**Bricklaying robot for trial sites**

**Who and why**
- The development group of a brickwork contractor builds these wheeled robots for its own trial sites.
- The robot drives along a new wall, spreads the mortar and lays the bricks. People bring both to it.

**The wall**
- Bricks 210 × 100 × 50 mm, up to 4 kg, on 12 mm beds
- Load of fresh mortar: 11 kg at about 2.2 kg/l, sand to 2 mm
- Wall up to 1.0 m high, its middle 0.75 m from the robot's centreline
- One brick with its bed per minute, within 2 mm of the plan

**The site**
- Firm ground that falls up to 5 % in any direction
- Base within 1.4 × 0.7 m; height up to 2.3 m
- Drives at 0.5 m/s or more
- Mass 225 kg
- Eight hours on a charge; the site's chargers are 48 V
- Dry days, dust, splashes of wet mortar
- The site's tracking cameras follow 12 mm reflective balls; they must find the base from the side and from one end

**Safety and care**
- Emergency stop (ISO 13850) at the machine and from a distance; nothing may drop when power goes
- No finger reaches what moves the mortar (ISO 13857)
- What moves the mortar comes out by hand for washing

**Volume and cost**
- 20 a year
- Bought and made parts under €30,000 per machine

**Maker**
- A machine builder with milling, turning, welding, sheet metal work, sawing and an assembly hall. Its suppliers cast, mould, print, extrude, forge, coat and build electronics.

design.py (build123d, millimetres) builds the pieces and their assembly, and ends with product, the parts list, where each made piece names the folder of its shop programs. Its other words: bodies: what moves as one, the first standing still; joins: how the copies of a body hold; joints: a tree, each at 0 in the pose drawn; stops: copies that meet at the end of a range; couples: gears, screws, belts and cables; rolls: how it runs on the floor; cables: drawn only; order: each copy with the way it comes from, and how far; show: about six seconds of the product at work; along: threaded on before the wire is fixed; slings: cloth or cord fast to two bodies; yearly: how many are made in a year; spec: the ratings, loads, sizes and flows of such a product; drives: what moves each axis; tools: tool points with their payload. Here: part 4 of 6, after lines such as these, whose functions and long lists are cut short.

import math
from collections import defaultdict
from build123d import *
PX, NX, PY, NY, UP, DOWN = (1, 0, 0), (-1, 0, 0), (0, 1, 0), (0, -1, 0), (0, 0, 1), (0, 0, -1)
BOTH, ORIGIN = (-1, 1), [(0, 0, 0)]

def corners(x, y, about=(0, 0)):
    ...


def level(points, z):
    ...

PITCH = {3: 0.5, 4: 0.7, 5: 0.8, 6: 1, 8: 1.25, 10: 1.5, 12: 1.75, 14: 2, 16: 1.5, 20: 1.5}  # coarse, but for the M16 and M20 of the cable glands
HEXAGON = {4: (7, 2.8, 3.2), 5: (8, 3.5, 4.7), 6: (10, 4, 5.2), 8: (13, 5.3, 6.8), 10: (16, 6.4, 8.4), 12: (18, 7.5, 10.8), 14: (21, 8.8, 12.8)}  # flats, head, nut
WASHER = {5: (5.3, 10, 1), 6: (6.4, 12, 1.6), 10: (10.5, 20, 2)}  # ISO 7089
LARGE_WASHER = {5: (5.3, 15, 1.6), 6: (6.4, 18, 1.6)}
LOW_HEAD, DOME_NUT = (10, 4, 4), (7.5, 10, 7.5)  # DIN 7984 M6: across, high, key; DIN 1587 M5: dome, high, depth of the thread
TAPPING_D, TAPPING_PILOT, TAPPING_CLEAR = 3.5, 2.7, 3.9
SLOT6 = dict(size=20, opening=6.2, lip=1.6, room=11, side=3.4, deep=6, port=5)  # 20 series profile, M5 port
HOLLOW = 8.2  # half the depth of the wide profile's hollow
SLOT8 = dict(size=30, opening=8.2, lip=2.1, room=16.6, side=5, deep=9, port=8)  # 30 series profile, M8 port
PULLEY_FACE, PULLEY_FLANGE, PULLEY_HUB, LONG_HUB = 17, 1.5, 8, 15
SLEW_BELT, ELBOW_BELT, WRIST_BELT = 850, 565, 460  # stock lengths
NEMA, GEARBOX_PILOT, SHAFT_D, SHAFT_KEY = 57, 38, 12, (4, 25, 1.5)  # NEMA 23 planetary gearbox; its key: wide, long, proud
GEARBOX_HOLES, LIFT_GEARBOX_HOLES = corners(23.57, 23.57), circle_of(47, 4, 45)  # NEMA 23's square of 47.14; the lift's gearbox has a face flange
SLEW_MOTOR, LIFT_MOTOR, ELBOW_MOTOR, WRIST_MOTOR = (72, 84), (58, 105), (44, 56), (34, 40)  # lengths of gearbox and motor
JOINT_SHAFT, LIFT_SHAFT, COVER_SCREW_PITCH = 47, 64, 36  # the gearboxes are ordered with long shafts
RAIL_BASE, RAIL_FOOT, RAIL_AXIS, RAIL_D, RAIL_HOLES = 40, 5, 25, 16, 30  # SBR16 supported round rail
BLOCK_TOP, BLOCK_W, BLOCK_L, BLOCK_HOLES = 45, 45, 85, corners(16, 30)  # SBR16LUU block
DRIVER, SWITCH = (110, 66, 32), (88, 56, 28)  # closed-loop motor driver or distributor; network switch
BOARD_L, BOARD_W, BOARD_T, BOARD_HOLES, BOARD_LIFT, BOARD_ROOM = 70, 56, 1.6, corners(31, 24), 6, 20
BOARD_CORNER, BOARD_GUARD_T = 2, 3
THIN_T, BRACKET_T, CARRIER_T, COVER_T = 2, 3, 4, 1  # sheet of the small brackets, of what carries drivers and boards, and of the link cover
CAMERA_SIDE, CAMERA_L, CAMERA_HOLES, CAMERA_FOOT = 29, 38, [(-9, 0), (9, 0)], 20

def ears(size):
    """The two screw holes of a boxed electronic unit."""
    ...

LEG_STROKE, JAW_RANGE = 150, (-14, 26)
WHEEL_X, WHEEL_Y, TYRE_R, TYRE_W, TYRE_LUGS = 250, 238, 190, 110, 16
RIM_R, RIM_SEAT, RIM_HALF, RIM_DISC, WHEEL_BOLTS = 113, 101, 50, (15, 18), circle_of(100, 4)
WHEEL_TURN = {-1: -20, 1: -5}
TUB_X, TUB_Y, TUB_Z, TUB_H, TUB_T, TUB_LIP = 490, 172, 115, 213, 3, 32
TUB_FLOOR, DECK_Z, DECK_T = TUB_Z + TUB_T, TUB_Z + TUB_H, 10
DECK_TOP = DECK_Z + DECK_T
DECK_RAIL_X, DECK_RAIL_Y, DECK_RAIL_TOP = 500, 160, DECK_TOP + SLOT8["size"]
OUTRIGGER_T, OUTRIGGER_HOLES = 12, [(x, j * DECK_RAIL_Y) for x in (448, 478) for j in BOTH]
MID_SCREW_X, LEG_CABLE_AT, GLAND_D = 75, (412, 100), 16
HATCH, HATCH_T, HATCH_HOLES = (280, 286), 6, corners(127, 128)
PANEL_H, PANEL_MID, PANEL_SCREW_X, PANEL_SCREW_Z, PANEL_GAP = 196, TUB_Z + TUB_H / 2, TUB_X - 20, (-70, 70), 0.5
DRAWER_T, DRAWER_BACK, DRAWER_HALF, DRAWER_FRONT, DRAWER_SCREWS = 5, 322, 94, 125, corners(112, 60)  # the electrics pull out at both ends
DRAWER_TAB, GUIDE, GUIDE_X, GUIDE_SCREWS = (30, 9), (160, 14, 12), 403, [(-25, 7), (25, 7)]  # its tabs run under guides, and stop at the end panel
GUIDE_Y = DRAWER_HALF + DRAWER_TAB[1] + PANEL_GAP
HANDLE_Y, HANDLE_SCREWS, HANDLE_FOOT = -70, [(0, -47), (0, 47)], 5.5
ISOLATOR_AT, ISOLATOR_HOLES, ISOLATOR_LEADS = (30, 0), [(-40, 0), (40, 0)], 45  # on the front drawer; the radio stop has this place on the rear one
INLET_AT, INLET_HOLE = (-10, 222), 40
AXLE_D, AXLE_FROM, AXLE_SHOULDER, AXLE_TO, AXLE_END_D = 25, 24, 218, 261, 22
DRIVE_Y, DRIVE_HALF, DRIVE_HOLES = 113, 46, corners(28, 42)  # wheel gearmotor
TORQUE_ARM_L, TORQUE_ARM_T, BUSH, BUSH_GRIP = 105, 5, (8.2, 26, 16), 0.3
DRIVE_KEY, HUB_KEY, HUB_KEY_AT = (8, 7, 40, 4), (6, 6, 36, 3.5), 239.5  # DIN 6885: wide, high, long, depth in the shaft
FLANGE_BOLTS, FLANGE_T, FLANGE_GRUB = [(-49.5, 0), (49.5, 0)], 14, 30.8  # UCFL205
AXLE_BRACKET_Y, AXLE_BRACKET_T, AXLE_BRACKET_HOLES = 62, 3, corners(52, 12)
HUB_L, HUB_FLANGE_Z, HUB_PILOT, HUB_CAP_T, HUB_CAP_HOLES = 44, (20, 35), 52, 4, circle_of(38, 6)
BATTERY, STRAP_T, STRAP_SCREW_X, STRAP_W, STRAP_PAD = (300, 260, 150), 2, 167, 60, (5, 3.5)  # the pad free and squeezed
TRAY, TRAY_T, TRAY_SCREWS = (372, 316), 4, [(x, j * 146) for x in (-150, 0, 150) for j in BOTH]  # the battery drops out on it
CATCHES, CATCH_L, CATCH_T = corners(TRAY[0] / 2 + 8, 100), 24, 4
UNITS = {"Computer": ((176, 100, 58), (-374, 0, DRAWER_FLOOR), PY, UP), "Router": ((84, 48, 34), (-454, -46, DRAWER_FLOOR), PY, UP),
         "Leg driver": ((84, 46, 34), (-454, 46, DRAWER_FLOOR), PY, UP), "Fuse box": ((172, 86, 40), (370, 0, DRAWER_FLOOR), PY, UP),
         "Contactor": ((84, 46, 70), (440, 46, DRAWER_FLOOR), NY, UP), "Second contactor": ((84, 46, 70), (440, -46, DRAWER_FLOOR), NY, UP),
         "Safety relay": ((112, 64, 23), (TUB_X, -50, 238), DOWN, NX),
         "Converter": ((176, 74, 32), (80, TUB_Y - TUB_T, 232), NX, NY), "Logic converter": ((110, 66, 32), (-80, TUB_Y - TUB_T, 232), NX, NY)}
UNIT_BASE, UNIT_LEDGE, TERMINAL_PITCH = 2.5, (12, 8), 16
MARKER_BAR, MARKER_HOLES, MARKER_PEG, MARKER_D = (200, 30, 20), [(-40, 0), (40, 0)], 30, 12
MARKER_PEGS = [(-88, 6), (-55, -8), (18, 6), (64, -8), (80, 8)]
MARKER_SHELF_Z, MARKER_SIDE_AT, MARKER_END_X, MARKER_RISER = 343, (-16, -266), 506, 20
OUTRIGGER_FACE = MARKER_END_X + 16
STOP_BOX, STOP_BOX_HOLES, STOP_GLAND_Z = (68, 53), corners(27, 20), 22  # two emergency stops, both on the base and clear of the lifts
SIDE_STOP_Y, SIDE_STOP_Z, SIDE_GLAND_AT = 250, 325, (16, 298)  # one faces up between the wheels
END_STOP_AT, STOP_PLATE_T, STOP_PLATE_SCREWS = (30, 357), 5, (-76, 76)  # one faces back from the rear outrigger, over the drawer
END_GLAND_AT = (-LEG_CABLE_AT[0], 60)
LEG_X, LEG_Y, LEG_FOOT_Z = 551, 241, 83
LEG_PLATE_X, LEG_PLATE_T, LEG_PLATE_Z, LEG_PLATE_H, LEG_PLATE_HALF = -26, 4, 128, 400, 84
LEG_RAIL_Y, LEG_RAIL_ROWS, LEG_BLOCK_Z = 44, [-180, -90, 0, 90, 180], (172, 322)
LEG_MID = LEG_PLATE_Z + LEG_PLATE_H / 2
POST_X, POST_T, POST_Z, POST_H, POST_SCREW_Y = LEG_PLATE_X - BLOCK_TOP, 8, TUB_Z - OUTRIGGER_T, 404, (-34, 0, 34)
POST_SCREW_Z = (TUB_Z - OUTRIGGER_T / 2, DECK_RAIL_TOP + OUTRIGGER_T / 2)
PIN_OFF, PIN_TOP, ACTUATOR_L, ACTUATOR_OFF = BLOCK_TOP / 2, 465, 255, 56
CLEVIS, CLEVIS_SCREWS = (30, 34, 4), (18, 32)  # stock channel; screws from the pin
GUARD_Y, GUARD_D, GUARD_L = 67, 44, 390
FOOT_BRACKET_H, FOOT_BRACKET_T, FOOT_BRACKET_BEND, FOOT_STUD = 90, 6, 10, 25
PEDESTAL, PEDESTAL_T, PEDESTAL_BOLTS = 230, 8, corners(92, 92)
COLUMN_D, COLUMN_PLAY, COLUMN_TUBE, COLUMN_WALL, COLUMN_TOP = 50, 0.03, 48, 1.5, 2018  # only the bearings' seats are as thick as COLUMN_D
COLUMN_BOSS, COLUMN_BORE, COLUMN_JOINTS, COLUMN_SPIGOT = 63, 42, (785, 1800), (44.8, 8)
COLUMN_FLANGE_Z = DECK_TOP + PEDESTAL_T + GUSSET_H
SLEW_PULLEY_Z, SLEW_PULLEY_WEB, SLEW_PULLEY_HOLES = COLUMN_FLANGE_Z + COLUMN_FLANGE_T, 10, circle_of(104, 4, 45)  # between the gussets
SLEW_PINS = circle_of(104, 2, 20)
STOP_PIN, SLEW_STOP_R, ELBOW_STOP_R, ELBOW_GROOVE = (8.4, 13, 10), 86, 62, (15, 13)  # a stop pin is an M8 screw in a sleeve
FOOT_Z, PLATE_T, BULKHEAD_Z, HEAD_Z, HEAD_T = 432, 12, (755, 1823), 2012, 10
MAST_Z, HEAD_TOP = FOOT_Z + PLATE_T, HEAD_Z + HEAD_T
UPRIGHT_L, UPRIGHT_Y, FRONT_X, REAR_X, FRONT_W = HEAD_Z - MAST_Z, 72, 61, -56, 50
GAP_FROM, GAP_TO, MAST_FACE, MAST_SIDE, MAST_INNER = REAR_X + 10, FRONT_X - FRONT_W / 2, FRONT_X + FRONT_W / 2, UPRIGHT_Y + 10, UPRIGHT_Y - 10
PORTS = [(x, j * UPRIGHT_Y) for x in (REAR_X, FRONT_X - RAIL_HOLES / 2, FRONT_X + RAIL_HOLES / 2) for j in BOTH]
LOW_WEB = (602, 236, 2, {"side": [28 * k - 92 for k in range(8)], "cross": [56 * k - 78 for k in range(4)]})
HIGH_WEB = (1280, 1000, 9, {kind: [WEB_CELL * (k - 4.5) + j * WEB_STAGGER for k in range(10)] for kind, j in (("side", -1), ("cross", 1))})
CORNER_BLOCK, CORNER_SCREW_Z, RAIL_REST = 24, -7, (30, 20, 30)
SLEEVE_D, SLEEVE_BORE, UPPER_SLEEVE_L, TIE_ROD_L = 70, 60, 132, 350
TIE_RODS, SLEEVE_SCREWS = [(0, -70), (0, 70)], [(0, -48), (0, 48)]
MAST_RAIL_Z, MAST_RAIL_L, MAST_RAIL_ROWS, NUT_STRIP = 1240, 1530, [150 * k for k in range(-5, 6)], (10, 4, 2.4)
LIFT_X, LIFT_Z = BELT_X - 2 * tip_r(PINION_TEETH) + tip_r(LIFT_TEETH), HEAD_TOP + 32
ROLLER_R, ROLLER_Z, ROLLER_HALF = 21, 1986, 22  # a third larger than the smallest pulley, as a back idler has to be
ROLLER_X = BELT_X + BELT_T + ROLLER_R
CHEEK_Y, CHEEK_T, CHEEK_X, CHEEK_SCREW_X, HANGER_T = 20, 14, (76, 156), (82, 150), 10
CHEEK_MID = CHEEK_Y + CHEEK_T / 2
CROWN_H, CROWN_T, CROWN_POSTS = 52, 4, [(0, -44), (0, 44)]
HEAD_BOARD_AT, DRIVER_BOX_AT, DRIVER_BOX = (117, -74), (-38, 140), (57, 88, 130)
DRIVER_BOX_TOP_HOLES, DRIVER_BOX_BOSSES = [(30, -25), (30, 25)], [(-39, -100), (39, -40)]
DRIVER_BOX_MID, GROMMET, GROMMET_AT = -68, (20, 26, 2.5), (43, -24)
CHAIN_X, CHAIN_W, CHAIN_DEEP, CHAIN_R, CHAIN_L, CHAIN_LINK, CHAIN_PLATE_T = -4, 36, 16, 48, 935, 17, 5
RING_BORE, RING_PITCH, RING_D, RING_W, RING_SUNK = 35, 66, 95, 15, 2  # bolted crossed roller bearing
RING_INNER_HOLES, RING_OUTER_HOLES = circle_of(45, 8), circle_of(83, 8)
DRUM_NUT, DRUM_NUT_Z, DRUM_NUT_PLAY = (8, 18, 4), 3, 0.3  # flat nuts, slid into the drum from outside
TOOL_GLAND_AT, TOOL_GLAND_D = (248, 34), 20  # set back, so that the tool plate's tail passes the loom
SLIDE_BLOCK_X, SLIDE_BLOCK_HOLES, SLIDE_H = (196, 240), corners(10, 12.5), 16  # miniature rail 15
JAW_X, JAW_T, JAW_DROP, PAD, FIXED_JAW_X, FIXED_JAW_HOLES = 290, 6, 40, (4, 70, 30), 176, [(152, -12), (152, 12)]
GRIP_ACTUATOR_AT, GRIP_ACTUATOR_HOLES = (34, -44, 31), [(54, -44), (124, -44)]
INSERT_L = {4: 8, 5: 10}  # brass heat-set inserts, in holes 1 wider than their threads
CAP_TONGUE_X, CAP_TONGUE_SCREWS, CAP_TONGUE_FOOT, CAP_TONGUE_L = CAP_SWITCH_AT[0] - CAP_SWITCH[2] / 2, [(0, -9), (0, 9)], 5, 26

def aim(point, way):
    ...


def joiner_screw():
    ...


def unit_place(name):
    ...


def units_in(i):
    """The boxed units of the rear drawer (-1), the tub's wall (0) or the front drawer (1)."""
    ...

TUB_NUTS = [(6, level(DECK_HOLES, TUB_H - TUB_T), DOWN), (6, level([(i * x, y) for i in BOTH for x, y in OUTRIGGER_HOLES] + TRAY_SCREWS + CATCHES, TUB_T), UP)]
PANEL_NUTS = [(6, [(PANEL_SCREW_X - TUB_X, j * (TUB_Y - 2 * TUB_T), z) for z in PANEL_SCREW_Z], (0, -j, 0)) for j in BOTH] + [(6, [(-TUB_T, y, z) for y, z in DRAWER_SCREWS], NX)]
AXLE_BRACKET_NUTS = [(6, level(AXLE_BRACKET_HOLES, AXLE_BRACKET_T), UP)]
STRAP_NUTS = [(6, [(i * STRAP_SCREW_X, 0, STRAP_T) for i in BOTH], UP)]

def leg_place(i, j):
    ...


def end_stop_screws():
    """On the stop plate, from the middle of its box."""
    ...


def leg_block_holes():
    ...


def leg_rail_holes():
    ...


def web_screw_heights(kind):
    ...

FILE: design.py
# ================================================================ parts list
STEEL, STAINLESS, PLATE, SHEET, PROFILE, NYLON = "mild steel S235", "stainless steel 304", "aluminium 6061-T6", "aluminium 5052-H32", "aluminium 6063-T6", "PA12"
BLACK, BRIGHT, ZINC = "#1b1c1f paint", "aluminium", "zinc steel"
RED_PLASTIC, BLACK_PLASTIC, GREY_PLASTIC = "#c8241c plastic", "#19191b plastic", "#696b6c plastic"
PIECES = {}


def made(material, finish, *names, folder=None):
    for name in names:
        PIECES[name] = {"folder": folder or name.lower().replace(" ", "_"), "material": material, "finish": finish}


def bought(what, *parts):
    """A unit as it is sold; each of its parts is (name, material, finish, grams, threads ...)."""
    for name, material, finish, grams, *threads in parts:
        PIECES[name] = {"bought": what, "material": material, "finish": finish, "grams": grams}
        if threads:
            PIECES[name]["threads"] = [thread for some in threads for thread in some]


def threads(d, points, way, depth, male=False, pitch=None):
    return [{"male": male, "d": d, "pitch": pitch or PITCH[d], "from": list(p), "to": list(Vector(p) + Vector(way) * depth)} for p in points]


def standard(name, code, finish=ZINC):
    PIECES[name] = {"bought": code, "finish": finish}
    return name


def cap(d, length):
    return standard(f"Cap screw M{d}x{length}", f"ISO4762 M{d}x{length}")


def button(d, length):
    return standard(f"Button screw M{d}x{length}", f"ISO7380 M{d}x{length}")


def bolt(d, length):
    return standard(f"Hex bolt M{d}x{length}", f"ISO4017 M{d}x{length}")


def grub(d, length):
    return standard(f"Set screw M{d}x{length}", f"ISO4026 M{d}x{length}")


def tapping(length):
    return standard(f"Tapping screw {TAPPING_D}x{length}", f"TAPPING {TAPPING_D}x{length}")


def nut(d):
    return standard(f"Nut M{d}", f"ISO4032 M{d}")


def lock_nut(d):
    return standard(f"Lock nut M{d}", f"ISO7040 M{d}")


def clinch_nut(d):
    return standard(f"Clinch nut M{d}", f"CLINCH M{d}")


def washer(d):
    return standard(f"Washer M{d}", f"ISO7089 M{d}")


def insert(d):
    return standard(f"Insert M{d}", f"INSERT M{d}x{INSERT_L[d]}", "brass")


made(STEEL, BLACK, "Axle bracket", "Marker bracket", "Clevis", "Pedestal plate", "Gusset", "Column flange")
made(STEEL, BLACK, "Upper shell", "Camera bracket", "Cable guard")
made(STEEL, ZINC, "Tray catch", "Hub cap", "Idler bracket", "Column collar", "Hopper arm")
made("structural steel S355", BLACK, "Column foot", "Column", "Column head", "Foot bracket", "Forearm shell")
made("structural steel S355", ZINC, "Foot spacer")
made(STAINLESS, STAINLESS, "Block shim", "Auger", "Barrel liner")
made("steel C45", "steel", "Axle")

made(PROFILE, BRIGHT, "Deck rail", "Rear upright", "Front upright", "Box block", "Cage post", "Grip beam", "Fixed jaw")
made(PLATE, BRIGHT, "Foot plate", "Bulkhead", "Head plate", "Motor block", "Bearing block", "Joint hub")
made(PLATE, BRIGHT, "Elbow plate", "Tool disc", "Tool plate", "Cage plate", "Brace", "Neck", "Jaw bed", "Moving jaw", "Hopper ring", "Wheel hub", "Stop block")
made(PLATE, BRIGHT, "Torque arm", "Corner block", "Rail rest")
made(PLATE, BLACK, "Deck", "Outrigger", "Leg post", "Leg plate", "Upper floor", "Forearm floor", "Slider", "Root bar", "Marker bar", "Chain anchor", "Chain bracket")
made(PLATE, BLACK, "Hanger", "Clamp block", "Clamp plate", "Stop plate")
made(SHEET, BLACK, "Tub", "End panel", "Front drawer", "Rear drawer", "Battery tray", "Battery strap", "Carriage", "Upper end", "Forearm end", "Driver bracket")
made(SHEET, BLACK, "Low side web", "High side web", "Low cross web", "High cross web", "Box plate", "Cage panel", "Rail scraper", "Stop shelf")
made(SHEET, "#060607 paint", "Link cover")
made(NYLON, RED_PLASTIC, "Slew pulley", "Elbow pulley", "Lower sleeve", "Upper sleeve", "Lift motor cover", "Slew motor cover", "Switch holder")
made(NYLON, BLACK_PLASTIC, "Wrist pulley", "Crown", "Driver cover", "Box cover", "Drawer guide")
made(NYLON, GREY_PLASTIC, "Hopper", "Feeder", "Nozzle", "Feeder cap")
made(NYLON, RED_PLASTIC, "Red hood", folder="foot_hood")
made(NYLON, BLACK_PLASTIC, "Black hood", folder="foot_hood")
made(NYLON, RED_PLASTIC, "Red pinion guard", folder="pinion_guard")
made(NYLON, GREY_PLASTIC, "Grey pinion guard", folder="pinion_guard")
made("rubber", "#a3201a rubber", "Red jaw pad", folder="jaw_pad")
made("rubber", "black rubber", "Black jaw pad", folder="jaw_pad")
made("plywood", "beech", "Hatch")
made("foam", "#e8b410 plastic", "Leg guard")
made("acrylic", "clear", "Board guard")
made("FR4", "green", "Controller board")

bought("pneumatic wheel with chevron tread on an 8 inch steel rim, 4 x 100", ("Tyre", "rubber", "#1d1d1e rubber", 3100), ("Rim", "steel", "#8f989e paint", 1900))
bought("oval flange bearing UCFL205", ("Flange housing", "cast iron", "#2b3238 paint", 420),
       ("Flange insert", "bearing steel", "steel", 105, threads(6, [(0, AXLE_D / 2 - 0.5, FLANGE_GRUB)], PY, 5)))
bought("brushless worm gear motor 48 V 600 W 3000 rpm, 80:1, with hollow shaft, encoder, spring brake and CAN driver",
       ("Wheel gearmotor", "aluminium", "#3a3d42 paint", 5100, *[threads(8, [(x, j * DRIVE_HALF, z) for x, z in DRIVE_HOLES], (0, -j, 0), 16) for j in BOTH]),
       ("Wheel quill", "steel", "steel", 470, threads(6, [(0, AXLE_D / 2 - 0.5, -36)], PY, 8)))
bought("parallel key DIN 6885 A 8 x 7 x 40", ("Drive key", "steel", "steel", 17))
bought("parallel key DIN 6885 A 6 x 6 x 36", ("Hub key", "steel", "steel", 10))
bought("lithium iron phosphate battery 48 V 40 Ah, with protection board, thermistor, sunk terminals and grips", ("Battery", "ABS", BLACK_PLASTIC, 17000))
bought("self-adhesive foam strip 60 x 5", ("Battery pad", "foam", "black rubber", 12))
bought("fuse box 58 V with four feeds, sixteen blade fuses, minus bar and CAN terminals", ("Fuse box", "PA6", BLACK_PLASTIC, 450))
bought("fanless computer 24 V 40 W with CAN, Ethernet and inclinometer", ("Computer", "aluminium", "#44484d paint", 1100))
bought("wireless router and Ethernet switch 24 V 8 W", ("Router", "aluminium", "#44484d paint", 300))
bought("DC converter 48 V to 24 V 20 A", ("Converter", "aluminium", BRIGHT, 620))
bought("DC converter 48 V to 24 V 5 A", ("Logic converter", "aluminium", BRIGHT, 260))
for unit in ("Contactor", "Second contactor"):
    bought(f"{unit.lower()} 48 V 100 A with 24 V 0.3 A coil and mirror contact", (unit, "PA6", BLACK_PLASTIC, 420))
bought("four-channel DC motor driver 24 V 4 x 5 A, CAN", ("Leg driver", "aluminium", "#44484d paint", 160))
bought("two-channel safety relay 24 V, contacts 6 A, with contactor monitoring and monitored manual reset", ("Safety relay", "PA6", "yellow plastic", 260))
bought("radio emergency stop receiver 24 V, PL d, two opening contacts and a reset contact, with its belt transmitter",
       ("Radio stop", "PA6", BLACK_PLASTIC, 300, threads(5, level(ISOLATOR_HOLES, 0), UP, 10)))
bought("polyamide bridge handle, holes 94 apart", ("Drawer handle", "PA6", BLACK_PLASTIC, 35))
bought("polyurethane bush 8 x 26 x 16, 92 Shore A, on a steel sleeve", ("Bush", "TPU", "black rubber", 14))
bought("steel spacer 6.4 x 12 x 4", ("Catch spacer", "steel", ZINC, 2.5))
bought("closed-loop driver for stepper and brushless motors, 48 V 6 A, 12 A peak, with step input, RS-485, and alarm and brake outputs", ("Motor driver", "aluminium", BLACK, 260))
bought("fused distribution block 58 V 30 A: a 48 V bar with four 10 A fuses, two 24 V bars with five fuses to 5 A, minus bar and CAN terminals", ("Distributor", "PA6", BLACK_PLASTIC, 180))
bought("Ethernet switch with four PoE ports (IEEE 802.3af, 15 W in all) and step-up converter, supply 24 V, 3 W of its own", ("Network switch", "aluminium", "#a4a7aa paint", 180))
bought("emergency stop station IP65 with a 40 mm mushroom, two opening contacts 24 V 3 A, and cable gland",
       ("Stop box", "PA6", "yellow plastic", 90, threads(4, level(STOP_BOX_HOLES, 0), UP, 9)), ("Stop button", "PA6", RED_PLASTIC, 60))
bought("battery isolator 48 V 100 A with 80 A fuse", ("Isolator", "PA6", RED_PLASTIC, 520, threads(5, level(ISOLATOR_HOLES, 0), UP, 10)))
bought("charging socket 58 V 20 A with cap", ("Charge inlet", "PA6", BLACK_PLASTIC, 160, threads(INLET_HOLE, ORIGIN, DOWN, 24, True, 1.5)))
bought("panel nut M40x1.5", ("Charge inlet nut", "PA6", BLACK_PLASTIC, 6, threads(INLET_HOLE, ORIGIN, UP, 6, pitch=1.5)))
bought("cable gland M16x1.5 for 4 to 8", ("Cable gland", "PA6", BLACK_PLASTIC, 6, threads(GLAND_D, ORIGIN, DOWN, 8, True)))
bought("lock nut M16x1.5 for a cable gland", ("Gland nut", "PA6", BLACK_PLASTIC, 1.5, threads(GLAND_D, ORIGIN, UP, 5)))
bought("cable gland M20x1.5 for 10 to 14", ("Tool gland", "PA6", BLACK_PLASTIC, 10, threads(TOOL_GLAND_D, ORIGIN, DOWN, 8, True)))
bought("split cable grommet 20 x 26 with three holes", ("Driver grommet", "rubber EPDM", "black rubber", 3))
bought("split strain-relief grommet for a 32 hole, for cables of 10 and 5", ("Crown grommet", "rubber EPDM", "black rubber", 6))
bought("rubber grommet for a 64 x 44 hole", ("Box grommet", "rubber EPDM", "black rubber", 5))
bought("rubber grommet 25 x 19", ("Loom grommet", "rubber EPDM", "black rubber", 1))
bought("rubber grommet 22 x 16", ("Roof grommet", "rubber EPDM", "black rubber", 1))
bought("rubber-lined steel P-clip 17, 14 wide, M5", ("Loom clip", "steel", ZINC, 9))
bought("sealed cable joiner with three keyed plugs, 48 V 12 A, M4 insert", ("Cable joiner", "PA6", RED_PLASTIC, 14, threads(4, [joiner_screw()], PY, 8)))
bought("keyed angle plug for a NEMA 23 motor, 48 V 12 A", ("Motor plug", "PA6", "white plastic", 8))
bought("reflective marker ball 12 on a steel post 30 high, M4", ("Marker", "stainless steel", "#8a8c8e paint", 7, threads(4, ORIGIN, DOWN, 8, True)))
bought("aluminium spacer 5.3 x 10 x 20", ("Marker riser", "aluminium", BRIGHT, 3))
bought("aluminium spacer 5.3 x 12 x 15", ("Chain spacer", "aluminium", BRIGHT, 4))
bought("steel spacer 8.4 x 13 x 10", ("Stop sleeve", "steel", ZINC, 6))
bought("nylon spacer 3.2 x 6 x 6", ("Board spacer", "PA6", "white plastic", 0.2))
bought("nylon spacer 3.2 x 6 x 20", ("Guard spacer", "PA6", "white plastic", 0.5))
bought("supported round rail SBR16, 400 long, tapped M5", ("Leg rail", "steel", BRIGHT, 1020, threads(5, [(i * RAIL_HOLES / 2, 0, z) for i in BOTH for z in LEG_RAIL_ROWS], PY, RAIL_FOOT)))
bought("supported round rail SBR16, 1530 long", ("Mast rail", "steel", BRIGHT, 3900))
bought("long slot nut for profile 20, 1530 long, tapped M5 at 150", ("Nut strip", "steel", ZINC, 400, threads(5, [(0, 0, z) for z in MAST_RAIL_ROWS], NY, NUT_STRIP[1])))
bought("open linear ball bearing block SBR16LUU", ("Rail block", "aluminium", BRIGHT, 300, threads(5, [(x, BLOCK_TOP, z) for x, z in BLOCK_HOLES], NY, 12)))
bought("electric linear actuator 24 V 2000 N, 8 mm/s, stroke 150, self-locking, with end switches", ("Leg actuator", "aluminium", "#8d9092 paint", 950), ("Leg rod", "stainless steel", STAINLESS, 200))
bought("levelling foot M12, 58 pad, 169 high", ("Levelling foot", "steel", ZINC, 290, threads(12, [(0, 0, 28)], UP, 141, True)))
bought("sealed ball bearing 6810, 50 x 65 x 7", ("Mast bearing outer ring", "bearing steel", "steel", 30), ("Mast bearing inner ring", "bearing steel", "steel", 22))
bought("sealed crossed roller bearing 35 x 95 x 15, bolted", ("Joint outer ring", "bearing steel", "steel", 360),
       ("Joint inner ring", "bearing steel", "steel", 260, threads(4, level(RING_INNER_HOLES, 0), UP, RING_W)))
for unit, size, what, grams in (("Slew", SLEW_MOTOR, "closed-loop stepper motor 1.2 N m with 0.8 N m spring brake, 10:1", 1250), ("Elbow", ELBOW_MOTOR, "closed-loop stepper motor 1 N m with 0.8 N m spring brake, 10:1", 720),
                                ("Lift", LIFT_MOTOR, "brushless servo motor 180 W 3000 rpm with 1 N m brake, 25:1", 1400), ("Wrist", WRIST_MOTOR, "closed-loop stepper motor 0.6 N m with 0.5 N m spring brake, 5:1", 480)):
    bought(f"{what} planetary gearbox, NEMA 23, 48 V, with batteryless multi-turn absolute encoder and long keyed shaft",
           (f"{unit} gearbox", "steel", "steel", 12 * size[0], threads(5, level(LIFT_GEARBOX_HOLES if unit == "Lift" else GEARBOX_HOLES, 0), UP, 11)),
           (f"{unit} motor", "steel", BLACK, grams, threads(3, [(i * COVER_SCREW_PITCH / 2, 0, sum(size)) for i in BOTH], DOWN, 7)),
           (f"{unit} shaft", "steel", "steel", 60), *([(f"{unit} brake", "steel", BLACK, 160)] if unit in ("Elbow", "Wrist") else []))
PINION_GRUB = (SHAFT_D / 2, 0, -PULLEY_FACE / 2 - PULLEY_FLANGE - PULLEY_HUB / 2)
bought("timing pulley HTD 5M, 20 teeth, bore 12 with keyway", ("Pinion", "aluminium", "#2b5f9e paint", 42, threads(4, [PINION_GRUB], PX, 6)))
bought("timing pulley HTD 5M, 20 teeth, long hub, bore 12 with keyway", ("Arm pinion", "aluminium", "#2b5f9e paint", 48, threads(4, [PINION_GRUB], PX, 6)))
bought("timing pulley HTD 5M, 32 teeth, bore 12 with keyway", ("Lift pulley", "aluminium", BRIGHT, 105, threads(4, [PINION_GRUB], PX, 6)))
bought("toothed idler HTD 5M, 20 teeth, on two ball bearings", ("Idler wheel", "aluminium", BRIGHT, 34), ("Idler core", "steel", "steel", 18))
bought("plain back idler 42 on two ball bearings", ("Roller wheel", "acetal", RED_PLASTIC, 48), ("Roller core", "steel", "steel", 38))
for unit, length in (("Slew", SLEW_BELT), ("Elbow", ELBOW_BELT), ("Wrist", WRIST_BELT)):
    bought(f"high-performance timing belt HTD 5M, 15 wide, aramid cord, working pull 600 N, endless, {length} long", (f"{unit} belt", "rubber", "black rubber", round(0.06 * length)))
bought("timing belt HTD 5M, 15 wide, high-flex steel cord for back idlers from 40, 3320 long", ("Lift belt", "rubber", "black rubber", 200))
for crane in ("Mortar", "Brick"):
    bought(f"energy chain 10 x 28, R{CHAIN_R}, {CHAIN_L} long, with one fixed and one pivoting bracket, for the {crane.lower()} crane", (f"{crane} energy chain", "TPU", BLACK_PLASTIC, 210))
bought("inductive proximity switch 24 V, range 5 on all metals", ("Proximity switch", "PA6", BLACK_PLASTIC, 12))
bought("diffuse optical sensor 24 V 0.3 W with background suppression, range 50 on black", ("Fold sensor", "PA6", BLACK_PLASTIC, 10))
bought("machine vision camera with lens, powered over its Ethernet lead (PoE, IEEE 802.3af), 3 W",
       ("Camera", "aluminium", BLACK, 70, threads(4, level(CAMERA_HOLES, 0), UP, 9), threads(4, [(x, -CAMERA_SIDE / 2, CAMERA_FOOT) for x, _ in CAMERA_HOLES], PY, 9)))
bought("laser range sensor 24 V 1 W", ("Range sensor", "aluminium", "#8d9092 paint", 50, threads(4, level(CAMERA_HOLES, 0), UP, 9)))
bought("miniature profile rail 15, 150 long", ("Slide rail", "steel", "steel", 150))
bought("miniature rail block 15", ("Slide block", "steel", "steel", 60, threads(3, level(SLIDE_BLOCK_HOLES, SLIDE_H), DOWN, 5)))
bought("in-line linear actuator 24 V 150 N, 50 mm/s, stroke 40, self-locking, with end switches",
       ("Grip actuator", "aluminium", "#6c7075 paint", 560, threads(5, [(x - GRIP_ACTUATOR_AT[0], y - GRIP_ACTUATOR_AT[1], -GRIP_ACTUATOR_AT[2]) for x, y in GRIP_ACTUATOR_HOLES], UP, 10)),
       ("Grip rod", "stainless steel", STAINLESS, 80, threads(6, [(JAW_X - GRIP_ACTUATOR_AT[0], 0, 0)], NX, 14)))
bought("worm gear motor 24 V 25 W, 40 rpm, 3.5 N m", ("Feed gearbox", "zinc", BLACK, 300),
       ("Feed motor", "steel", "#77787a paint", 220), ("Feed shaft", "stainless steel", STAINLESS, 40))
bought("double-lip shaft seal 10 x 22 x 7", ("Feeder seal", "rubber NBR", "black rubber", 4))
bought("tongue-operated safety switch IP67, positive-opening contacts 24 V 3 A, open within 10 of pull", ("Cap switch", "PA6", RED_PLASTIC, 60))
bought("straight coded tongue for the safety switch, foot tapped M4", ("Cap tongue", "stainless steel", STAINLESS, 26, threads(4, level(CAP_TONGUE_SCREWS, 0), DOWN, CAP_TONGUE_FOOT)))
bought("stainless helicoid flighting 48 x 20, lead 32, 3 thick, 80 long", ("Auger flight", STAINLESS, STAINLESS, 90))
bought("vibration motor 24 V 12 W, 100 N, IP65", ("Vibrator", "aluminium", BLACK, 260))
bought("wing screw M5 x 20, DIN 316, stainless", ("Wing screw", "stainless steel", STAINLESS, 8.7, threads(5, ORIGIN, DOWN, 20, True)))
bought("low head cap screw DIN 7984 M6 x 16", ("Low head screw M6x16", "steel", ZINC, 4.7, threads(6, ORIGIN, DOWN, 16, True)))
bought("dome nut DIN 1587 M5, stainless", ("Dome nut M5", "stainless steel", STAINLESS, 2, threads(5, ORIGIN, UP, DOME_NUT[2])))
bought("flat slot nut 18 x 8 x 4, M4", ("Drum nut", "steel", ZINC, 4.1, threads(4, ORIGIN, UP, DRUM_NUT[2])))
for d, grams in ((5, 1.9), (6, 2.8)):
    bought("large washer {} x {} x {}".format(*LARGE_WASHER[d]), (f"Large washer M{d}", "steel", ZINC, grams))
bought("O-ring 50 x 3", ("Cap O-ring", "rubber EPDM", "black rubber", 1.4))
for series, d, grams in ((SLOT6, 5, 0.9), (SLOT8, 6, 2.8)):
    bought(f"hammer nut for profile {series['size']}, M{d}", (f"Hammer nut M{d}", "mild steel", ZINC, grams, threads(d, [(0, 0, -0.4)], DOWN, series["lip"] + series["deep"] / 2 - 0.5)))
standard("Lift bearing outer ring", "BEARING 6001")
standard("Lift bearing inner ring", "BEARING 6001")
standard("Tie rod", f"ROD M6x{TIE_ROD_L}")
bought("slotted spring pin ISO 8752 4 x 24, stainless", ("Spring pin", "stainless steel", STAINLESS, 1.5))


# ================================================================ assembly
# Machine screws and plain nuts go in with medium thread locker.
PLACES, BOARDS, BODIES = defaultdict(list), defaultdict(list), defaultdict(list, base=[])
ORDER, JOINS, JOINTS, STOPS, COUPLES, DRIVES, TOOLS, SLINGS, CABLES, WHEELS = ([] for _ in range(10))


def frame(at, x, z):
    return Plane(origin=at, x_dir=x, z_dir=z).location


def back(way):
    return tuple(-Vector(way))


def join(kind, one, *others):
    JOINS.extend([one, other, kind] for other in others)


def latest(name):
    return f"{name}-{len(PLACES[name])}"


class Bench:
    """Lays pieces on one body, in a frame of its own, and notes each step of the assembly."""

    def __init__(self, body, place, steps, title=None):
        self.body, self.place, self.steps, self.title = body, place, steps, title

    def at(self, place=Location(), body=None):
        return Bench(body or self.body, self.place * place, self.steps, self.title)

    def point(self, p):
        return [round(v, 4) for v in (self.place * Pos(p)).position]

    def way(self, way):
        return [round(v, 6) for v in (self.place * Pos(way)).position - self.place.position]

    def lay(self, name, place=Location()):
        PLACES[name].append(self.place * place)
        BODIES[self.body].append(latest(name))
        return BODIES[self.body][-1]

    def step(self, copies, way=UP, travel=60):
        """The copies come from that way; a list of moves leads from their place outward."""
        how = {"path": [self.way(move) for move in way]} if isinstance(way, list) else {"from": self.way(way), "travel": travel}
        self.steps.append({"put": list(copies), **(how if self.steps else {})})
        return copies

    def put(self, name, place=Location(), way=UP, travel=60):
        return self.step([self.lay(name, place)], way, travel)[0]

    def each(self, name, points, way, travel=None):
        """Screws, nuts, washers or spacers that stand on the points and come from that way."""
        length = name.rpartition("x")[2]
        return self.step([self.lay(name, aim(p, way)) for p in points], way, travel or (int(length) + 2 if length.isdigit() else 10 if "Clinch" in name else 25))

    def slot_nuts(self, d, points, way):
        """Hammer nuts in upright slots."""
        for p in points:
            self.put(f"Hammer nut M{d}", frame(p, UP, way), way, 12)
            self.steps[-1]["turn"] = {"at": self.point(p), "axis": self.way(way), "angle": 90}

    def inside(self, name, points, way):
        """Clinch nuts or washers behind the lips of a link's shell: they come up its middle, then across."""
        rows = [[p for p in points if j * p[1] > 0] for j in BOTH]
        return [copy for row in rows if row for copy in self.step([self.lay(name, aim(p, way)) for p in row], [Vector(way) * 14, (0, -row[0][1], 0), (0, 0, -row[0][2] - 20)])]

    def clinched(self, name, nuts, place=Location(), way=UP, travel=60):
        """A piece of sheet, with its nuts pressed in beforehand."""
        sheet = self.aside(f"{name} {len(PLACES[name]) + 1} with its nuts").at(place)
        piece = sheet.put(name)
        for d, points, side in nuts:
            join("press", piece, *(sheet.inside if name.endswith("shell") else sheet.each)(clinch_nut(d), points, side))
        self.mount(sheet, way, travel)
        return piece

    def wind(self, name, place):
        self.steps.append({"put": [self.lay(name, place)], "in_place": "wound"})
        return self.steps[-1]["put"][0]

    def aside(self, title):
        return Bench(self.body, self.place, [], title)

    def mount(self, group, way=UP, travel=60):
        self.steps.append({"group": group.title, "steps": group.steps})
        self.step([f"@{group.title}"], way, travel)

    def joint(self, name, kind, place=Location(), span=None):
        """A hinge or slide along the z of the place; gives the bench of the body that it moves."""
        moved = self.at(place, name)
        JOINTS.append({"name": name, "type": kind, "on": self.body, "moves": name, "at": moved.point((0, 0, 0)), "axis": moved.way(UP), **({"range": list(span)} if span else {})})
        return moved

    def on(self, group):
        """The same body and frame, as a part of that group."""
        return Bench(self.body, self.place, group.steps, group.title)


def drive(joint, by, rated, peak, speed, brake=False):
    DRIVES.append({"joint": joint, "by": list(by), "rated": rated, "peak": peak, "speed": speed, "brake": brake})


def fit_unit(bench, name, size, screw):
    bench.put(name, travel=size[2] + 10)
    bench.each(screw, level(ears(size), UNIT_BASE), UP)


def fit_board(bench, guarded=False):
    top = BOARD_LIFT + BOARD_T
    BOARDS[bench.body].append(bench)
    bench.each("Board spacer", level(BOARD_HOLES, 0), UP)
    bench.put("Controller board", Pos(0, 0, BOARD_LIFT), travel=30)
    if guarded:
        bench.each("Guard spacer", level(BOARD_HOLES, top), UP)
        bench.put("Board guard", Pos(0, 0, top + BOARD_ROOM), travel=30)
    bench.each(cap(3, 35 if guarded else 12), level(BOARD_HOLES, top + (BOARD_ROOM + BOARD_GUARD_T if guarded else 0)), UP)


def fit_motor(bench, unit, name, wall, screw, pulley, belt_z):
    """A geared motor on a wall under z = 0, with its pulley; gives the shaft's bench, the motor and the pulley."""
    shaft = bench.joint(name, "hinge")
    case = [bench.lay(f"{unit} {part}") for part in ("gearbox", "motor", "brake") if f"{unit} {part}" in PIECES]
    motor = bench.step([*case, shaft.lay(f"{unit} shaft")], UP, 80)
    if unit == "Lift":
        bench.each(screw, level(LIFT_GEARBOX_HOLES, -wall), DOWN)
    else:  # washers bridge the slots
        bench.each(washer(5), level(GEARBOX_HOLES, -wall), DOWN)
        bench.each(screw, level(GEARBOX_HOLES, -wall - WASHER[5][2]), DOWN)
    wheel = shaft.put(pulley, Pos(0, 0, belt_z), DOWN, 50)
    shaft.each(grub(4, 6), [Vector(PINION_GRUB) + (6, 0, belt_z)], PX)
    return shaft, (motor[0], motor[-1]), wheel


def fit_motor_cover(bench, name, size):
    bench.put(name, Pos(0, 0, sum(size)), UP, 140)
    bench.each(button(3, 8), [(i * COVER_SCREW_PITCH / 2, 0, sum(size) + 3) for i in BOTH], UP)


def fit_stop_pins(bench, points, z):
    bench.each("Stop sleeve", level(points, z), DOWN)
    return bench.each(cap(8, 20), level(points, z - STOP_PIN[2]), DOWN)


# ---------------------------------------------------------------- base
def fit_axle(base, i):
    """One end's gearmotors, bearings and axles; gives the benches of its two wheels."""
    name = {j: f"{'front' if i > 0 else 'rear'} {'left' if j > 0 else 'right'} wheel" for j in BOTH}
    side = {j: base.at(frame((i * WHEEL_X, 0, TYRE_R), (-j, 0, 0), (0, j, 0))) for j in BOTH}
    wheel = {j: side[j].joint(name[j], "hinge").at(Rot(0, 0, -j * WHEEL_TURN[i])) for j in BOTH}
    inner, outer = Pos(0, 0, AXLE_BRACKET_Y) * Rot(0, 180, 0), Pos(0, 0, TUB_Y)
    for j in BOTH:
        side[j].each(bolt(14, 35), level(FLANGE_BOLTS, TUB_Y - TUB_T), DOWN)
        unit, face, bush = side[j].aside(f"drive of the {name[j]}"), DRIVE_Y + DRIVE_HALF, (0, TORQUE_ARM_L, TUB_Y - TUB_T - BUSH[2])
        motor = unit.step([base.lay("Wheel gearmotor", Pos(i * WHEEL_X, j * DRIVE_Y, TYRE_R) * Rot(0, 0, 90 - 90 * i)), wheel[j].lay("Wheel quill", Pos(0, 0, DRIVE_Y))])
        join("press", unit.put("Torque arm", Pos(0, 0, face)), unit.put("Bush", Pos(bush)))
        unit.each(button(8, 16), level(DRIVE_HOLES, face + TORQUE_ARM_T), UP)
        base.mount(unit, [(0, -40 * j, 0), (0, 0, 220)])
        side[j].each(button(8, 30), [(0, TORQUE_ARM_L, TUB_Y)], UP)
        side[j].each(nut(8), [bush], DOWN)
        drive(name[j], motor, 90, 110, 225, brake=True)
    bracket = base.aside(f"axle bracket {i}")
    bracket.clinched("Axle bracket", AXLE_BRACKET_NUTS, Pos(i * WHEEL_X, 0, TUB_FLOOR))
    for j in BOTH:
        side[j].on(bracket).step([side[j].lay("Flange housing", inner), wheel[j].lay("Flange insert", inner)], PY, 90)
        side[j].on(bracket).each(bolt(14, 35), level(FLANGE_BOLTS, AXLE_BRACKET_Y + AXLE_BRACKET_T), UP)
        side[j].on(bracket).each(nut(14), level(FLANGE_BOLTS, AXLE_BRACKET_Y - FLANGE_T), DOWN, 19)
    base.mount(bracket, UP, 230)
    base.each(button(6, 10), [(i * WHEEL_X + x, y, TUB_Z) for x, y in AXLE_BRACKET_HOLES], DOWN)
    for j in BOTH:
        axle = wheel[j].aside(f"axle of the {name[j]}")
        axle.put("Axle")
        axle.put("Drive key", Pos(0, DRIVE_KEY[3] - AXLE_D / 2, DRIVE_Y), NY, 15)
        wheel[j].mount(axle, UP, 170)
        side[j].step([side[j].lay("Flange housing", outer), wheel[j].lay("Flange insert", outer)], UP, 100)
        side[j].each(nut(14), level(FLANGE_BOLTS, TUB_Y + FLANGE_T), UP)
        wheel[j].each(grub(6, 6), [(0, AXLE_D / 2 - 0.01 + 6, z) for z in (AXLE_BRACKET_Y - FLANGE_GRUB, DRIVE_Y - 36, TUB_Y + FLANGE_GRUB)], PY)
    return list(wheel.values())


def fit_wheel(wheel):
    face, end = WHEEL_Y + RIM_DISC[1], AXLE_SHOULDER + HUB_L
    wheel.put("Hub key", Pos(0, HUB_KEY[3] - AXLE_END_D / 2, HUB_KEY_AT), NY, 15)
    wheel.put("Wheel hub", Pos(0, 0, AXLE_SHOULDER))
    wheel.put("Hub cap", Pos(0, 0, end))
    wheel.each(cap(5, 12), level(HUB_CAP_HOLES, end + HUB_CAP_T), UP)
    wheel.each(cap(8, 16), [(0, 0, end + HUB_CAP_T)], UP)
    tyre, _ = wheel.step([wheel.lay(part, Pos(0, 0, WHEEL_Y)) for part in ("Tyre", "Rim")], UP, 130)
    wheel.each(washer(10), level(WHEEL_BOLTS, face), UP)
    wheel.each(cap(10, 20), level(WHEEL_BOLTS, face + WASHER[10][2]), UP)
    WHEELS.append([wheel.body, tyre])


def fit_drawer(base, end, i):
    for j in BOTH:
        guide = end.at(Pos(GUIDE_X, j * GUIDE_Y, TUB_FLOOR) * Rot(0, 0, 90 - 90 * j))
        guide.put("Drawer guide", way=(j, 0, 0), travel=GUIDE[0] + 20)
        guide.each(tapping(13), level(GUIDE_SCREWS, -TUB_T), DOWN)
    drawer = end.aside(f"drawer {i}")
    drawer.put("Front drawer" if i > 0 else "Rear drawer")
    drawer.clinched("End panel", PANEL_NUTS, Pos(TUB_X, 0, PANEL_MID), UP, TUB_H)
    front = drawer.at(frame((TUB_X + DRAWER_T, 0, PANEL_MID), PY, PX))
    front.each(button(6, 12), level(DRAWER_SCREWS, 0), UP)
    front.put("Isolator" if i > 0 else "Radio stop", Pos(ISOLATOR_AT))
    front.at(Pos(ISOLATOR_AT)).each(cap(5, 12), level(ISOLATOR_HOLES, -DRAWER_T), DOWN)
    front.put("Drawer handle", Pos(HANDLE_Y, 0))
    front.at(Pos(HANDLE_Y, 0)).each(cap(5, 10), level(HANDLE_SCREWS, HANDLE_FOOT), UP, 50)
    for name in units_in(i)[::-1]:
        fit_unit(base.on(drawer).at(unit_place(name)), name, UNITS[name][0], cap(4, 6))
    end.mount(drawer, PX, TUB_X - DRAWER_BACK + 10)
    for j in BOTH:
        end.each(button(6, 10), [(PANEL_SCREW_X, j * TUB_Y, PANEL_MID + z) for z in PANEL_SCREW_Z], (0, j, 0))


def fit_battery(base):
    """Its leads are reached through the hatch; with the legs run out it is lowered on its tray, 163 high, and slides out under an outrigger, 170 clear."""
    tray = base.aside("battery on its tray").at(Pos(0, 0, TUB_Z))
    tray.put("Battery tray")
    tray.put("Battery")
    strap = tray.aside("padded strap")
    join("glue", strap.clinched("Battery strap", STRAP_NUTS), strap.put("Battery pad", Pos(0, 0, BATTERY[2] + STRAP_PAD[1] - STRAP_PAD[0]), DOWN, 180))
    tray.mount(strap, UP, 180)
    tray.each(button(6, 10), [(i * STRAP_SCREW_X, 0, -TRAY_T) for i in BOTH], DOWN)
    base.mount(tray, DOWN, 190)
    under = TUB_Z - TRAY_T
    base.each("Catch spacer", level(CATCHES, TUB_Z), DOWN)
    base.step([base.lay("Tray catch", Pos(x, y, under) * Rot(0, 0, 180 * (x > 0))) for x, y in CATCHES], DOWN)
    base.each(button(6, 16), level(CATCHES, under - CATCH_T), DOWN)
    base.each(button(6, 12), level(TRAY_SCREWS, under), DOWN)


def fit_marker(bench, screw):
    bench.put("Marker bar")
    bench.each(screw, level(MARKER_HOLES, MARKER_BAR[2]), UP)
    bench.each("Marker", level(MARKER_PEGS, MARKER_BAR[2]), UP)


def fit_pin(bench, z):
    """Its nut only touches the clevis, and is held by the thread locker."""
    half = CLEVIS[0] / 2
    bench.each(button(6, 35), [(POST_X + PIN_OFF, -half, z)], NY)
    bench.each(nut(6), [(POST_X + PIN_OFF, half, z)], PY, 8)


def fit_leg(corner, name):
    rails, low, face = [Pos(LEG_PLATE_X, j * LEG_RAIL_Y) * Rot(0, 0, 90) for j in BOTH], PIN_TOP - ACTUATOR_L, LEG_PLATE_X + LEG_PLATE_T
    post = corner.aside(f"post of the {name}")
    post.put("Leg post", Pos(POST_X, 0, 0))
    post.step([post.lay("Rail block", rail * Pos(0, 0, z)) for rail in rails for z in LEG_BLOCK_Z], PX)
    post.each(button(5, 16), [(POST_X - POST_T, y, z) for y, z in leg_block_holes()], NX)
    corner.mount(post, PX)
    corner.each(button(6, 20), [(POST_X, y, z) for y in POST_SCREW_Y for z in POST_SCREW_Z], PX)
    leg = corner.joint(name, "slide", Rot(180, 0, 0), (0, LEG_STROKE)).at(Rot(180, 0, 0))
    slide = leg.aside(f"slide of the {name}")
    plate = slide.put("Leg plate", Pos(LEG_PLATE_X, 0, 0))
    slide.put("Foot bracket", Pos(face, 0, LEG_PLATE_Z), PX)
    slide.put("Clevis", Pos(LEG_PLATE_X, 0, low) * Rot(0, 180, 0), NX)
    slide.each(cap(5, 16), [(LEG_PLATE_X - CLEVIS[2], 0, low - z) for z in CLEVIS_SCREWS], NX)
    ram = corner.on(slide).step([bench.lay(part, Pos(POST_X + PIN_OFF, 0, PIN_TOP)) for bench, part in ((corner, "Leg actuator"), (leg, "Leg rod"))], NX, 110)
    fit_pin(slide, low)
    corner.on(slide).put("Clevis", Pos(POST_X, 0, PIN_TOP), NX)
    fit_pin(corner.on(slide), PIN_TOP)
    slide.step([slide.lay("Leg rail", rail * Pos(0, 0, LEG_MID)) for rail in rails], NX)
    slide.each(button(5, 10), [(face, y, z) for y, z in leg_rail_holes()], PX)
    corner.mount(slide, UP, 420)
    for part, x, way in ((cap(5, 20), CLEVIS[2], PX), (washer(5), -POST_T, NX), (lock_nut(5), -POST_T - WASHER[5][2], NX)):
        corner.each(part, [(POST_X + x, 0, PIN_TOP + z) for z in CLEVIS_SCREWS], way)
    for j in BOTH:
        join("glue", plate, leg.put("Leg guard", Pos(LEG_PLATE_X + LEG_PLATE_T / 2, j * GUARD_Y, LEG_MID) * Rot(0, 0, 90 - 90 * j), (0, j, 0), 30))
    stud = leg.at(Pos(face + FOOT_STUD, 0, 0))
    stud.put("Foot spacer", Pos(0, 0, LEG_PLATE_Z + FOOT_BRACKET_T), PX, 30)
    foot = stud.aside(f"foot of the {name}")
    foot.put("Levelling foot", Pos(0, 0, LEG_FOOT_Z))
    foot.each(nut(12), [(0, 0, LEG_PLATE_Z - HEXAGON[12][2])], UP, 140)
    leg.mount(foot, DOWN, 130)
    stud.each(nut(12), [(0, 0, LEG_PLATE_Z + FOOT_BRACKET_H)], UP, 40)
    drive(name, ram, 2000, 2500, 8, brake=True)


STOP_PLATE = frame((-OUTRIGGER_FACE, -END_STOP_AT[0], END_STOP_AT[1]), NY, NX)
END_STOP, SIDE_STOP = STOP_PLATE * Pos(0, 0, STOP_PLATE_T) * Rot(0, 0, 90), Pos(0, SIDE_STOP_Y, SIDE_STOP_Z) * Rot(0, 0, -90)  # the backs of the stop boxes


def fit_stop_box(base, carrier, at, place, t, way):
    """An emergency stop is screwed to its carrier from behind, and goes on with it."""
    station = base.aside(f"emergency stop on its {carrier.lower()}")
    station.put(carrier, at)
    box = station.at(place)
    box.step([box.lay("Stop box"), box.lay("Stop button", Pos(0, 0, STOP_BOX[1]))])
    box.each(button(4, 12 if t > BRACKET_T else 10), level(STOP_BOX_HOLES, -t), DOWN)
    base.mount(station, way)

def fit_base(base):
    base.clinched("Tub", TUB_NUTS, Pos(0, 0, TUB_Z))
    wheels = [wheel for i in BOTH for wheel in fit_axle(base, i)]
    inlet = (INLET_AT[0], -TUB_Y, INLET_AT[1])
    base.each("Charge inlet", [inlet], NY, 30)
    base.put("Charge inlet nut", aim(Vector(inlet) + (0, TUB_T, 0), PY), [(0, 50, 0), (0, 0, 160)])
    for name in units_in(0):
        wall, size, from_above = base.at(unit_place(name)), UNITS[name][0], [(0, 0, 40), (0, -160, 0)]
        wall.put(name, way=from_above)
        wall.step([wall.lay(cap(4, 10), Pos(p)) for p in level(ears(size), UNIT_BASE)], from_above)
        wall.each(nut(4), level(ears(size), -TUB_T), DOWN)
    base.each("Cable gland", [(SIDE_GLAND_AT[0], TUB_Y, SIDE_GLAND_AT[1])], PY)
    base.put("Gland nut", aim((SIDE_GLAND_AT[0], TUB_Y - TUB_T, SIDE_GLAND_AT[1]), NY), [(0, -50, 0), (0, 0, 160)])
    fit_battery(base)
    ends = {i: base.at(Rot(0, 0, 90 - 90 * i)) for i in BOTH}
    for i, end in ends.items():
        fit_drawer(base, end, i)
    base.put("Deck", Pos(0, 0, DECK_Z))
    base.each("Cable gland", level([*corners(*LEG_CABLE_AT), END_GLAND_AT], DECK_TOP), UP)
    base.put("Hatch", Pos(0, 0, DECK_TOP))
    base.each(button(5, 12), level(HATCH_HOLES, DECK_TOP + HATCH_T), UP)
    base.step([base.lay("Deck rail", frame((0, j * DECK_RAIL_Y, DECK_TOP + SLOT8["size"] / 2), UP, PX)) for j in BOTH])
    base.put("Marker bracket", Pos(0, -DECK_RAIL_Y, DECK_RAIL_TOP))
    fit_stop_box(base, "Stop shelf", Pos(0, DECK_RAIL_Y, DECK_RAIL_TOP), SIDE_STOP, BRACKET_T, UP)
    base.each(cap(6, 50), level(corners(MID_SCREW_X, DECK_RAIL_Y), DECK_RAIL_TOP + BRACKET_T), UP)
    fit_marker(base.at(Pos(*MARKER_SIDE_AT, MARKER_SHELF_Z)), cap(5, 30))
    base.at(Pos(*MARKER_SIDE_AT, MARKER_SHELF_Z)).each(lock_nut(5), level(MARKER_HOLES, -BRACKET_T), DOWN)
    top = DECK_RAIL_TOP + OUTRIGGER_T
    for i, end in ends.items():
        end.put("Outrigger", Pos(0, 0, DECK_RAIL_TOP))
        end.each(cap(6, 60), level(OUTRIGGER_HOLES, top), UP)
        end.put("Outrigger", Pos(0, 0, POST_Z), DOWN)
        end.each(cap(6, 20), level(OUTRIGGER_HOLES, POST_Z), DOWN)
        for j in BOTH:
            fit_leg(base.at(leg_place(i, j)), f"{'front' if i > 0 else 'rear'} {'left' if j > 0 else 'right'} leg")
    fit_stop_box(base, "Stop plate", STOP_PLATE, END_STOP, STOP_PLATE_T, NX)
    base.at(STOP_PLATE).each(button(5, 16), level(end_stop_screws(), STOP_PLATE_T), UP)
    marker = base.at(Pos(-MARKER_END_X, 0, top) * Rot(0, 0, 90))
    marker.each("Marker riser", level(MARKER_HOLES, 0), UP)
    fit_marker(marker.at(Pos(0, 0, MARKER_RISER)), cap(5, 50))
    for wheel in wheels:
        fit_wheel(wheel)


# ---------------------------------------------------------------- mast
def fit_pedestal(stand, crane):
    """Its x points to the middle of the slew; gives the fixed pulley and the buffer."""
    weldment = stand.aside(f"{crane} pedestal")
    plate = weldment.put("Pedestal plate", Pos(0, 0, DECK_TOP))
    foot = weldment.put("Column foot")
    gussets = weldment.step([weldment.lay("Gusset", Pos(0, 0, DECK_TOP + PEDESTAL_T) * Rot(0, 0, 90 * k)) for k in range(4)])
    flange = weldment.put("Column flange", Pos(0, 0, COLUMN_FLANGE_Z), UP, COLUMN_JOINTS[0] - DECK_TOP)
    join("weld", weldment.put("Column", Pos(0, 0, COLUMN_JOINTS[0])), foot, weldment.put("Column head"))
    join("weld", foot, plate, flange, *gussets)
    join("weld", plate, *gussets)
    join("weld", flange, *gussets)
    stand.mount(weldment)
    stand.each(washer(10), level(PEDESTAL_BOLTS, DECK_TOP + PEDESTAL_T), UP)
    stand.each(bolt(10, 20), level(PEDESTAL_BOLTS, DECK_TOP + PEDESTAL_T + WASHER[10][2]), UP)
    pulley = stand.put("Slew pulley", Pos(0, 0, SLEW_PULLEY_Z), UP, COLUMN_TOP - DECK_TOP)
    join("press", flange, *stand.each("Spring pin", level(SLEW_PINS, COLUMN_FLANGE_Z), UP, 40))
    stand.each(washer(6), level(SLEW_PULLEY_HOLES, SLEW_PULLEY_Z + SLEW_PULLEY_WEB), UP)
    stand.each(cap(6, 20), level(SLEW_PULLEY_HOLES, SLEW_PULLEY_Z + SLEW_PULLEY_WEB + WASHER[6][2]), UP)
    buffer = stand.put("Bush", Pos(SLEW_STOP_R, 0, SLEW_PULLEY_Z))
    stand.each(button(8, 25), [(SLEW_STOP_R, 0, SLEW_PULLEY_Z + BUSH[2])], UP)
    return pulley, buffer


def seated(mast, name, z):
    """A plate of the mast with its bearing. The inner ring is a slip fit on the column, so that the mast lifts off."""
    plate = mast.put(name, Pos(0, 0, z))
    outer, _ = mast.step([mast.lay("Mast bearing outer ring", Pos(0, 0, z)), mast.at(body="base").lay("Mast bearing inner ring", Pos(0, 0, z))], DOWN, 20)
    join("press", outer, plate)


def fit_webs(mast, size, z):
    for j in BOTH:
        mast.put(f"{size} side web", Pos((GAP_FROM + GAP_TO) / 2, j * MAST_INNER, z) * Rot(0, 0, 90 - 90 * j), (0, j, 0), 30)
    for x, way in ((REAR_X, NX), (FRONT_X, PX)):
        mast.put(f"{size} cross web", Pos(x - SLOT6["size"] / 2, 0, z) * Rot(0, 0, -90), way)


def fit_mast_frame(mast, crane):
    seated(mast, "Foot plate", FOOT_Z)
    mast.put("Lower sleeve", Pos(0, 0, MAST_Z))
    low, high = (mast.aside(f"{crane} bulkhead {z}") for z in BULKHEAD_Z)
    seated(low, "Bulkhead", BULKHEAD_Z[0])
    mast.mount(low)
    for name, x in (("Rear upright", REAR_X), ("Front upright", FRONT_X)):
        for j in BOTH:
            mast.put(name, Pos(x, j * UPRIGHT_Y, MAST_Z) * Rot(0, 0, 90 - 90 * j), (0, j, 0))
    mast.each(cap(5, 25), level(PORTS, FOOT_Z), DOWN)
    seated(high, "Bulkhead", BULKHEAD_Z[1])
    high.put("Upper sleeve", Pos(0, 0, BULKHEAD_Z[1]), DOWN)
    high.each(cap(6, 30), level(SLEEVE_SCREWS, BULKHEAD_Z[1] + PLATE_T), UP)
    high.each(washer(6), level(SLEEVE_SCREWS, BULKHEAD_Z[1] - 8), DOWN)
    high.each(lock_nut(6), level(SLEEVE_SCREWS, BULKHEAD_Z[1] - 8 - WASHER[6][2]), DOWN)
    mast.mount(high, UP, 340)
    rear = REAR_X - SLOT6["size"] / 2
    across = lambda x, heights: [(x, j * UPRIGHT_Y, z) for j in BOTH for z in heights]
    mast.each(button(5, 30), across(rear, [z + PLATE_T / 2 for z in BULKHEAD_Z]), NX)
    mast.each(button(5, 60), across(MAST_FACE, [z + PLATE_T / 2 for z in BULKHEAD_Z]), PX)
    for j in BOTH:
        places = [Pos(x, j * UPRIGHT_Y, z) * Rot(0, 0, turn) for x, turn in ((GAP_FROM, 0), (GAP_TO, 180)) for z in BULKHEAD_Z]
        mast.step([mast.lay("Corner block", place) for place in places], (0, j, 0), 30)
    mast.each(button(5, 30), across(rear, [z + CORNER_SCREW_Z for z in BULKHEAD_Z]), NX)
    mast.each(button(5, 60), across(MAST_FACE, [z + CORNER_SCREW_Z for z in BULKHEAD_Z]), PX)
    fit_webs(mast, "Low", LOW_WEB[0])
    mast.each("Tie rod", level(TIE_RODS, (FOOT_Z + BULKHEAD_Z[0] + PLATE_T + TIE_ROD_L) / 2), UP, TIE_ROD_L)
    for x, y in TIE_RODS:
        mast.put(nut(6), Pos(x, y, BULKHEAD_Z[0] + PLATE_T), [(0, 0, 25), (0, y, 0)])
    mast.each(nut(6), level(TIE_RODS, FOOT_Z), DOWN)
    fit_webs(mast, "High", HIGH_WEB[0])
    deep = SLOT6["deep"]
    mast.each(button(3, 20), across(rear + deep, web_screw_heights("side")), NX)
    mast.each(cap(3, 50), across(MAST_FACE - deep, web_screw_heights("side")), PX)
    for j in BOTH:
        side, rows = (0, j, 0), [(FRONT_X + i * RAIL_HOLES / 2, MAST_RAIL_Z + z) for i in BOTH for z in MAST_RAIL_ROWS]
        for length, x, y in ((20, REAR_X, MAST_SIDE - deep), (5, FRONT_X, UPRIGHT_Y - HOLLOW)):
            mast.each(button(3, length), [(x, j * y, z) for z in web_screw_heights("cross")], side, 26)
        strips = [Pos(FRONT_X + i * RAIL_HOLES / 2, j * (MAST_SIDE - SLOT6["lip"]), MAST_RAIL_Z) * Rot(0, 0, 90 - 90 * j) for i in BOTH]
        mast.step([mast.lay("Nut strip", place) for place in strips], UP, UPRIGHT_L)
        mast.put("Mast rail", rail_place(j, MAST_RAIL_Z), side)
        mast.each(button(5, 10), [(x, j * (MAST_SIDE + RAIL_FOOT), z) for x, z in rows], side)
    rest, (_, deep, high) = mast.at(Pos(FRONT_X - RAIL_HOLES / 2, -MAST_SIDE, MAST_RAIL_Z - MAST_RAIL_L / 2)), RAIL_REST
    rest.slot_nuts(5, [(0, 0, -high / 2)], NY)
    rest.put("Rail rest", way=NY)
    rest.each(button(5, 25), [(0, -deep, -high / 2)], NY)


def rail_place(j, z):
    return Pos(FRONT_X, j * MAST_SIDE, z) * Rot(0, 0, 90 - 90 * j)


def fit_idler(mast, name, unit, x, z, half, screw):
    """An idler between two walls, on a bolt along y; gives its wheel."""
    place = frame((x, 0, z), PX, NY)
    wheel, _ = mast.step([mast.joint(name, "hinge", place).lay(f"{unit} wheel"), mast.lay(f"{unit} core", place)], PX)
    mast.each(screw, [(x, -half, z)], NY)
    mast.each(nut(6), [(x, half, z)], PY)
    return wheel


def fit_head(head, crane):
    """Gives the lift motor and the wheels of its belt."""
    head.put("Head plate", Pos(0, 0, HEAD_Z))
    cheeks = [Pos(LIFT_X, y, LIFT_Z) * Rot(90, 0, 0) for y in (CHEEK_Y + CHEEK_T, -CHEEK_Y)]
    gear = head.aside(f"{crane} lift drive")
    gear.put("Motor block", cheeks[0])
    flange = gear.at(frame((LIFT_X, CHEEK_Y + CHEEK_T, LIFT_Z), UP, PY))
    shaft, motor, pulley = fit_motor(flange, "Lift", f"{crane} lift pulley", CHEEK_T, cap(5, 20), "Lift pulley", -CHEEK_Y - CHEEK_T)
    fit_motor_cover(flange, "Lift motor cover", LIFT_MOTOR)
    head.mount(gear)
    steady = head.aside(f"{crane} lift bearing")
    housing = steady.put("Bearing block", cheeks[1])
    outer, _ = steady.step([steady.lay("Lift bearing outer ring", cheeks[1]), steady.at(body=shaft.body).lay("Lift bearing inner ring", cheeks[1])], PY, 20)
    join("press", outer, housing)
    head.mount(steady, NY, 20)
    head.each(cap(5, 20), [(CHEEK_SCREW_X[0], j * CHEEK_MID, HEAD_Z) for j in BOTH], DOWN)
    head.step([head.lay("Hanger", Pos(ROLLER_X, j * CHEEK_MID, ROLLER_Z) * Rot(90, 0, 0)) for j in BOTH], DOWN)
    head.each(cap(5, 55), [(CHEEK_SCREW_X[1], j * CHEEK_MID, ROLLER_Z - 10) for j in BOTH], DOWN)
    roller = fit_idler(head, f"{crane} back roller", "Roller", ROLLER_X, ROLLER_Z, ROLLER_HALF + HANGER_T, cap(6, 70))
    fit_board(head.at(Pos(*HEAD_BOARD_AT, HEAD_TOP) * Rot(0, 0, 90)), guarded=True)
    box = head.aside(f"{crane} lift driver box").at(Pos(*DRIVER_BOX_AT, HEAD_Z))
    box.put("Driver bracket")
    fit_unit(box.at(frame((CARRIER_T, 0, DRIVER_BOX_MID), UP, PX)), "Motor driver", DRIVER, cap(4, 6))
    join("snap", box.put("Driver cover", way=PX), box.put("Driver grommet", Pos(*GROMMET_AT, -DRIVER_BOX[2]), DOWN))
    box.each(tapping(13), [(0, y, z) for y, z in DRIVER_BOX_BOSSES], NX)
    head.mount(box, DOWN)
    box.on(head).each(cap(4, 16), level(DRIVER_BOX_TOP_HOLES, HEAD_T), UP)
    crown = head.aside(f"{crane} crown").at(Pos(0, 0, HEAD_TOP))
    join("snap", crown.put("Crown"), crown.put("Crown grommet", way=DOWN, travel=12))
    head.mount(crown)
    head.each(cap(4, 60), level(CROWN_POSTS, HEAD_TOP + CROWN_H), UP)
    return motor, pulley, roller
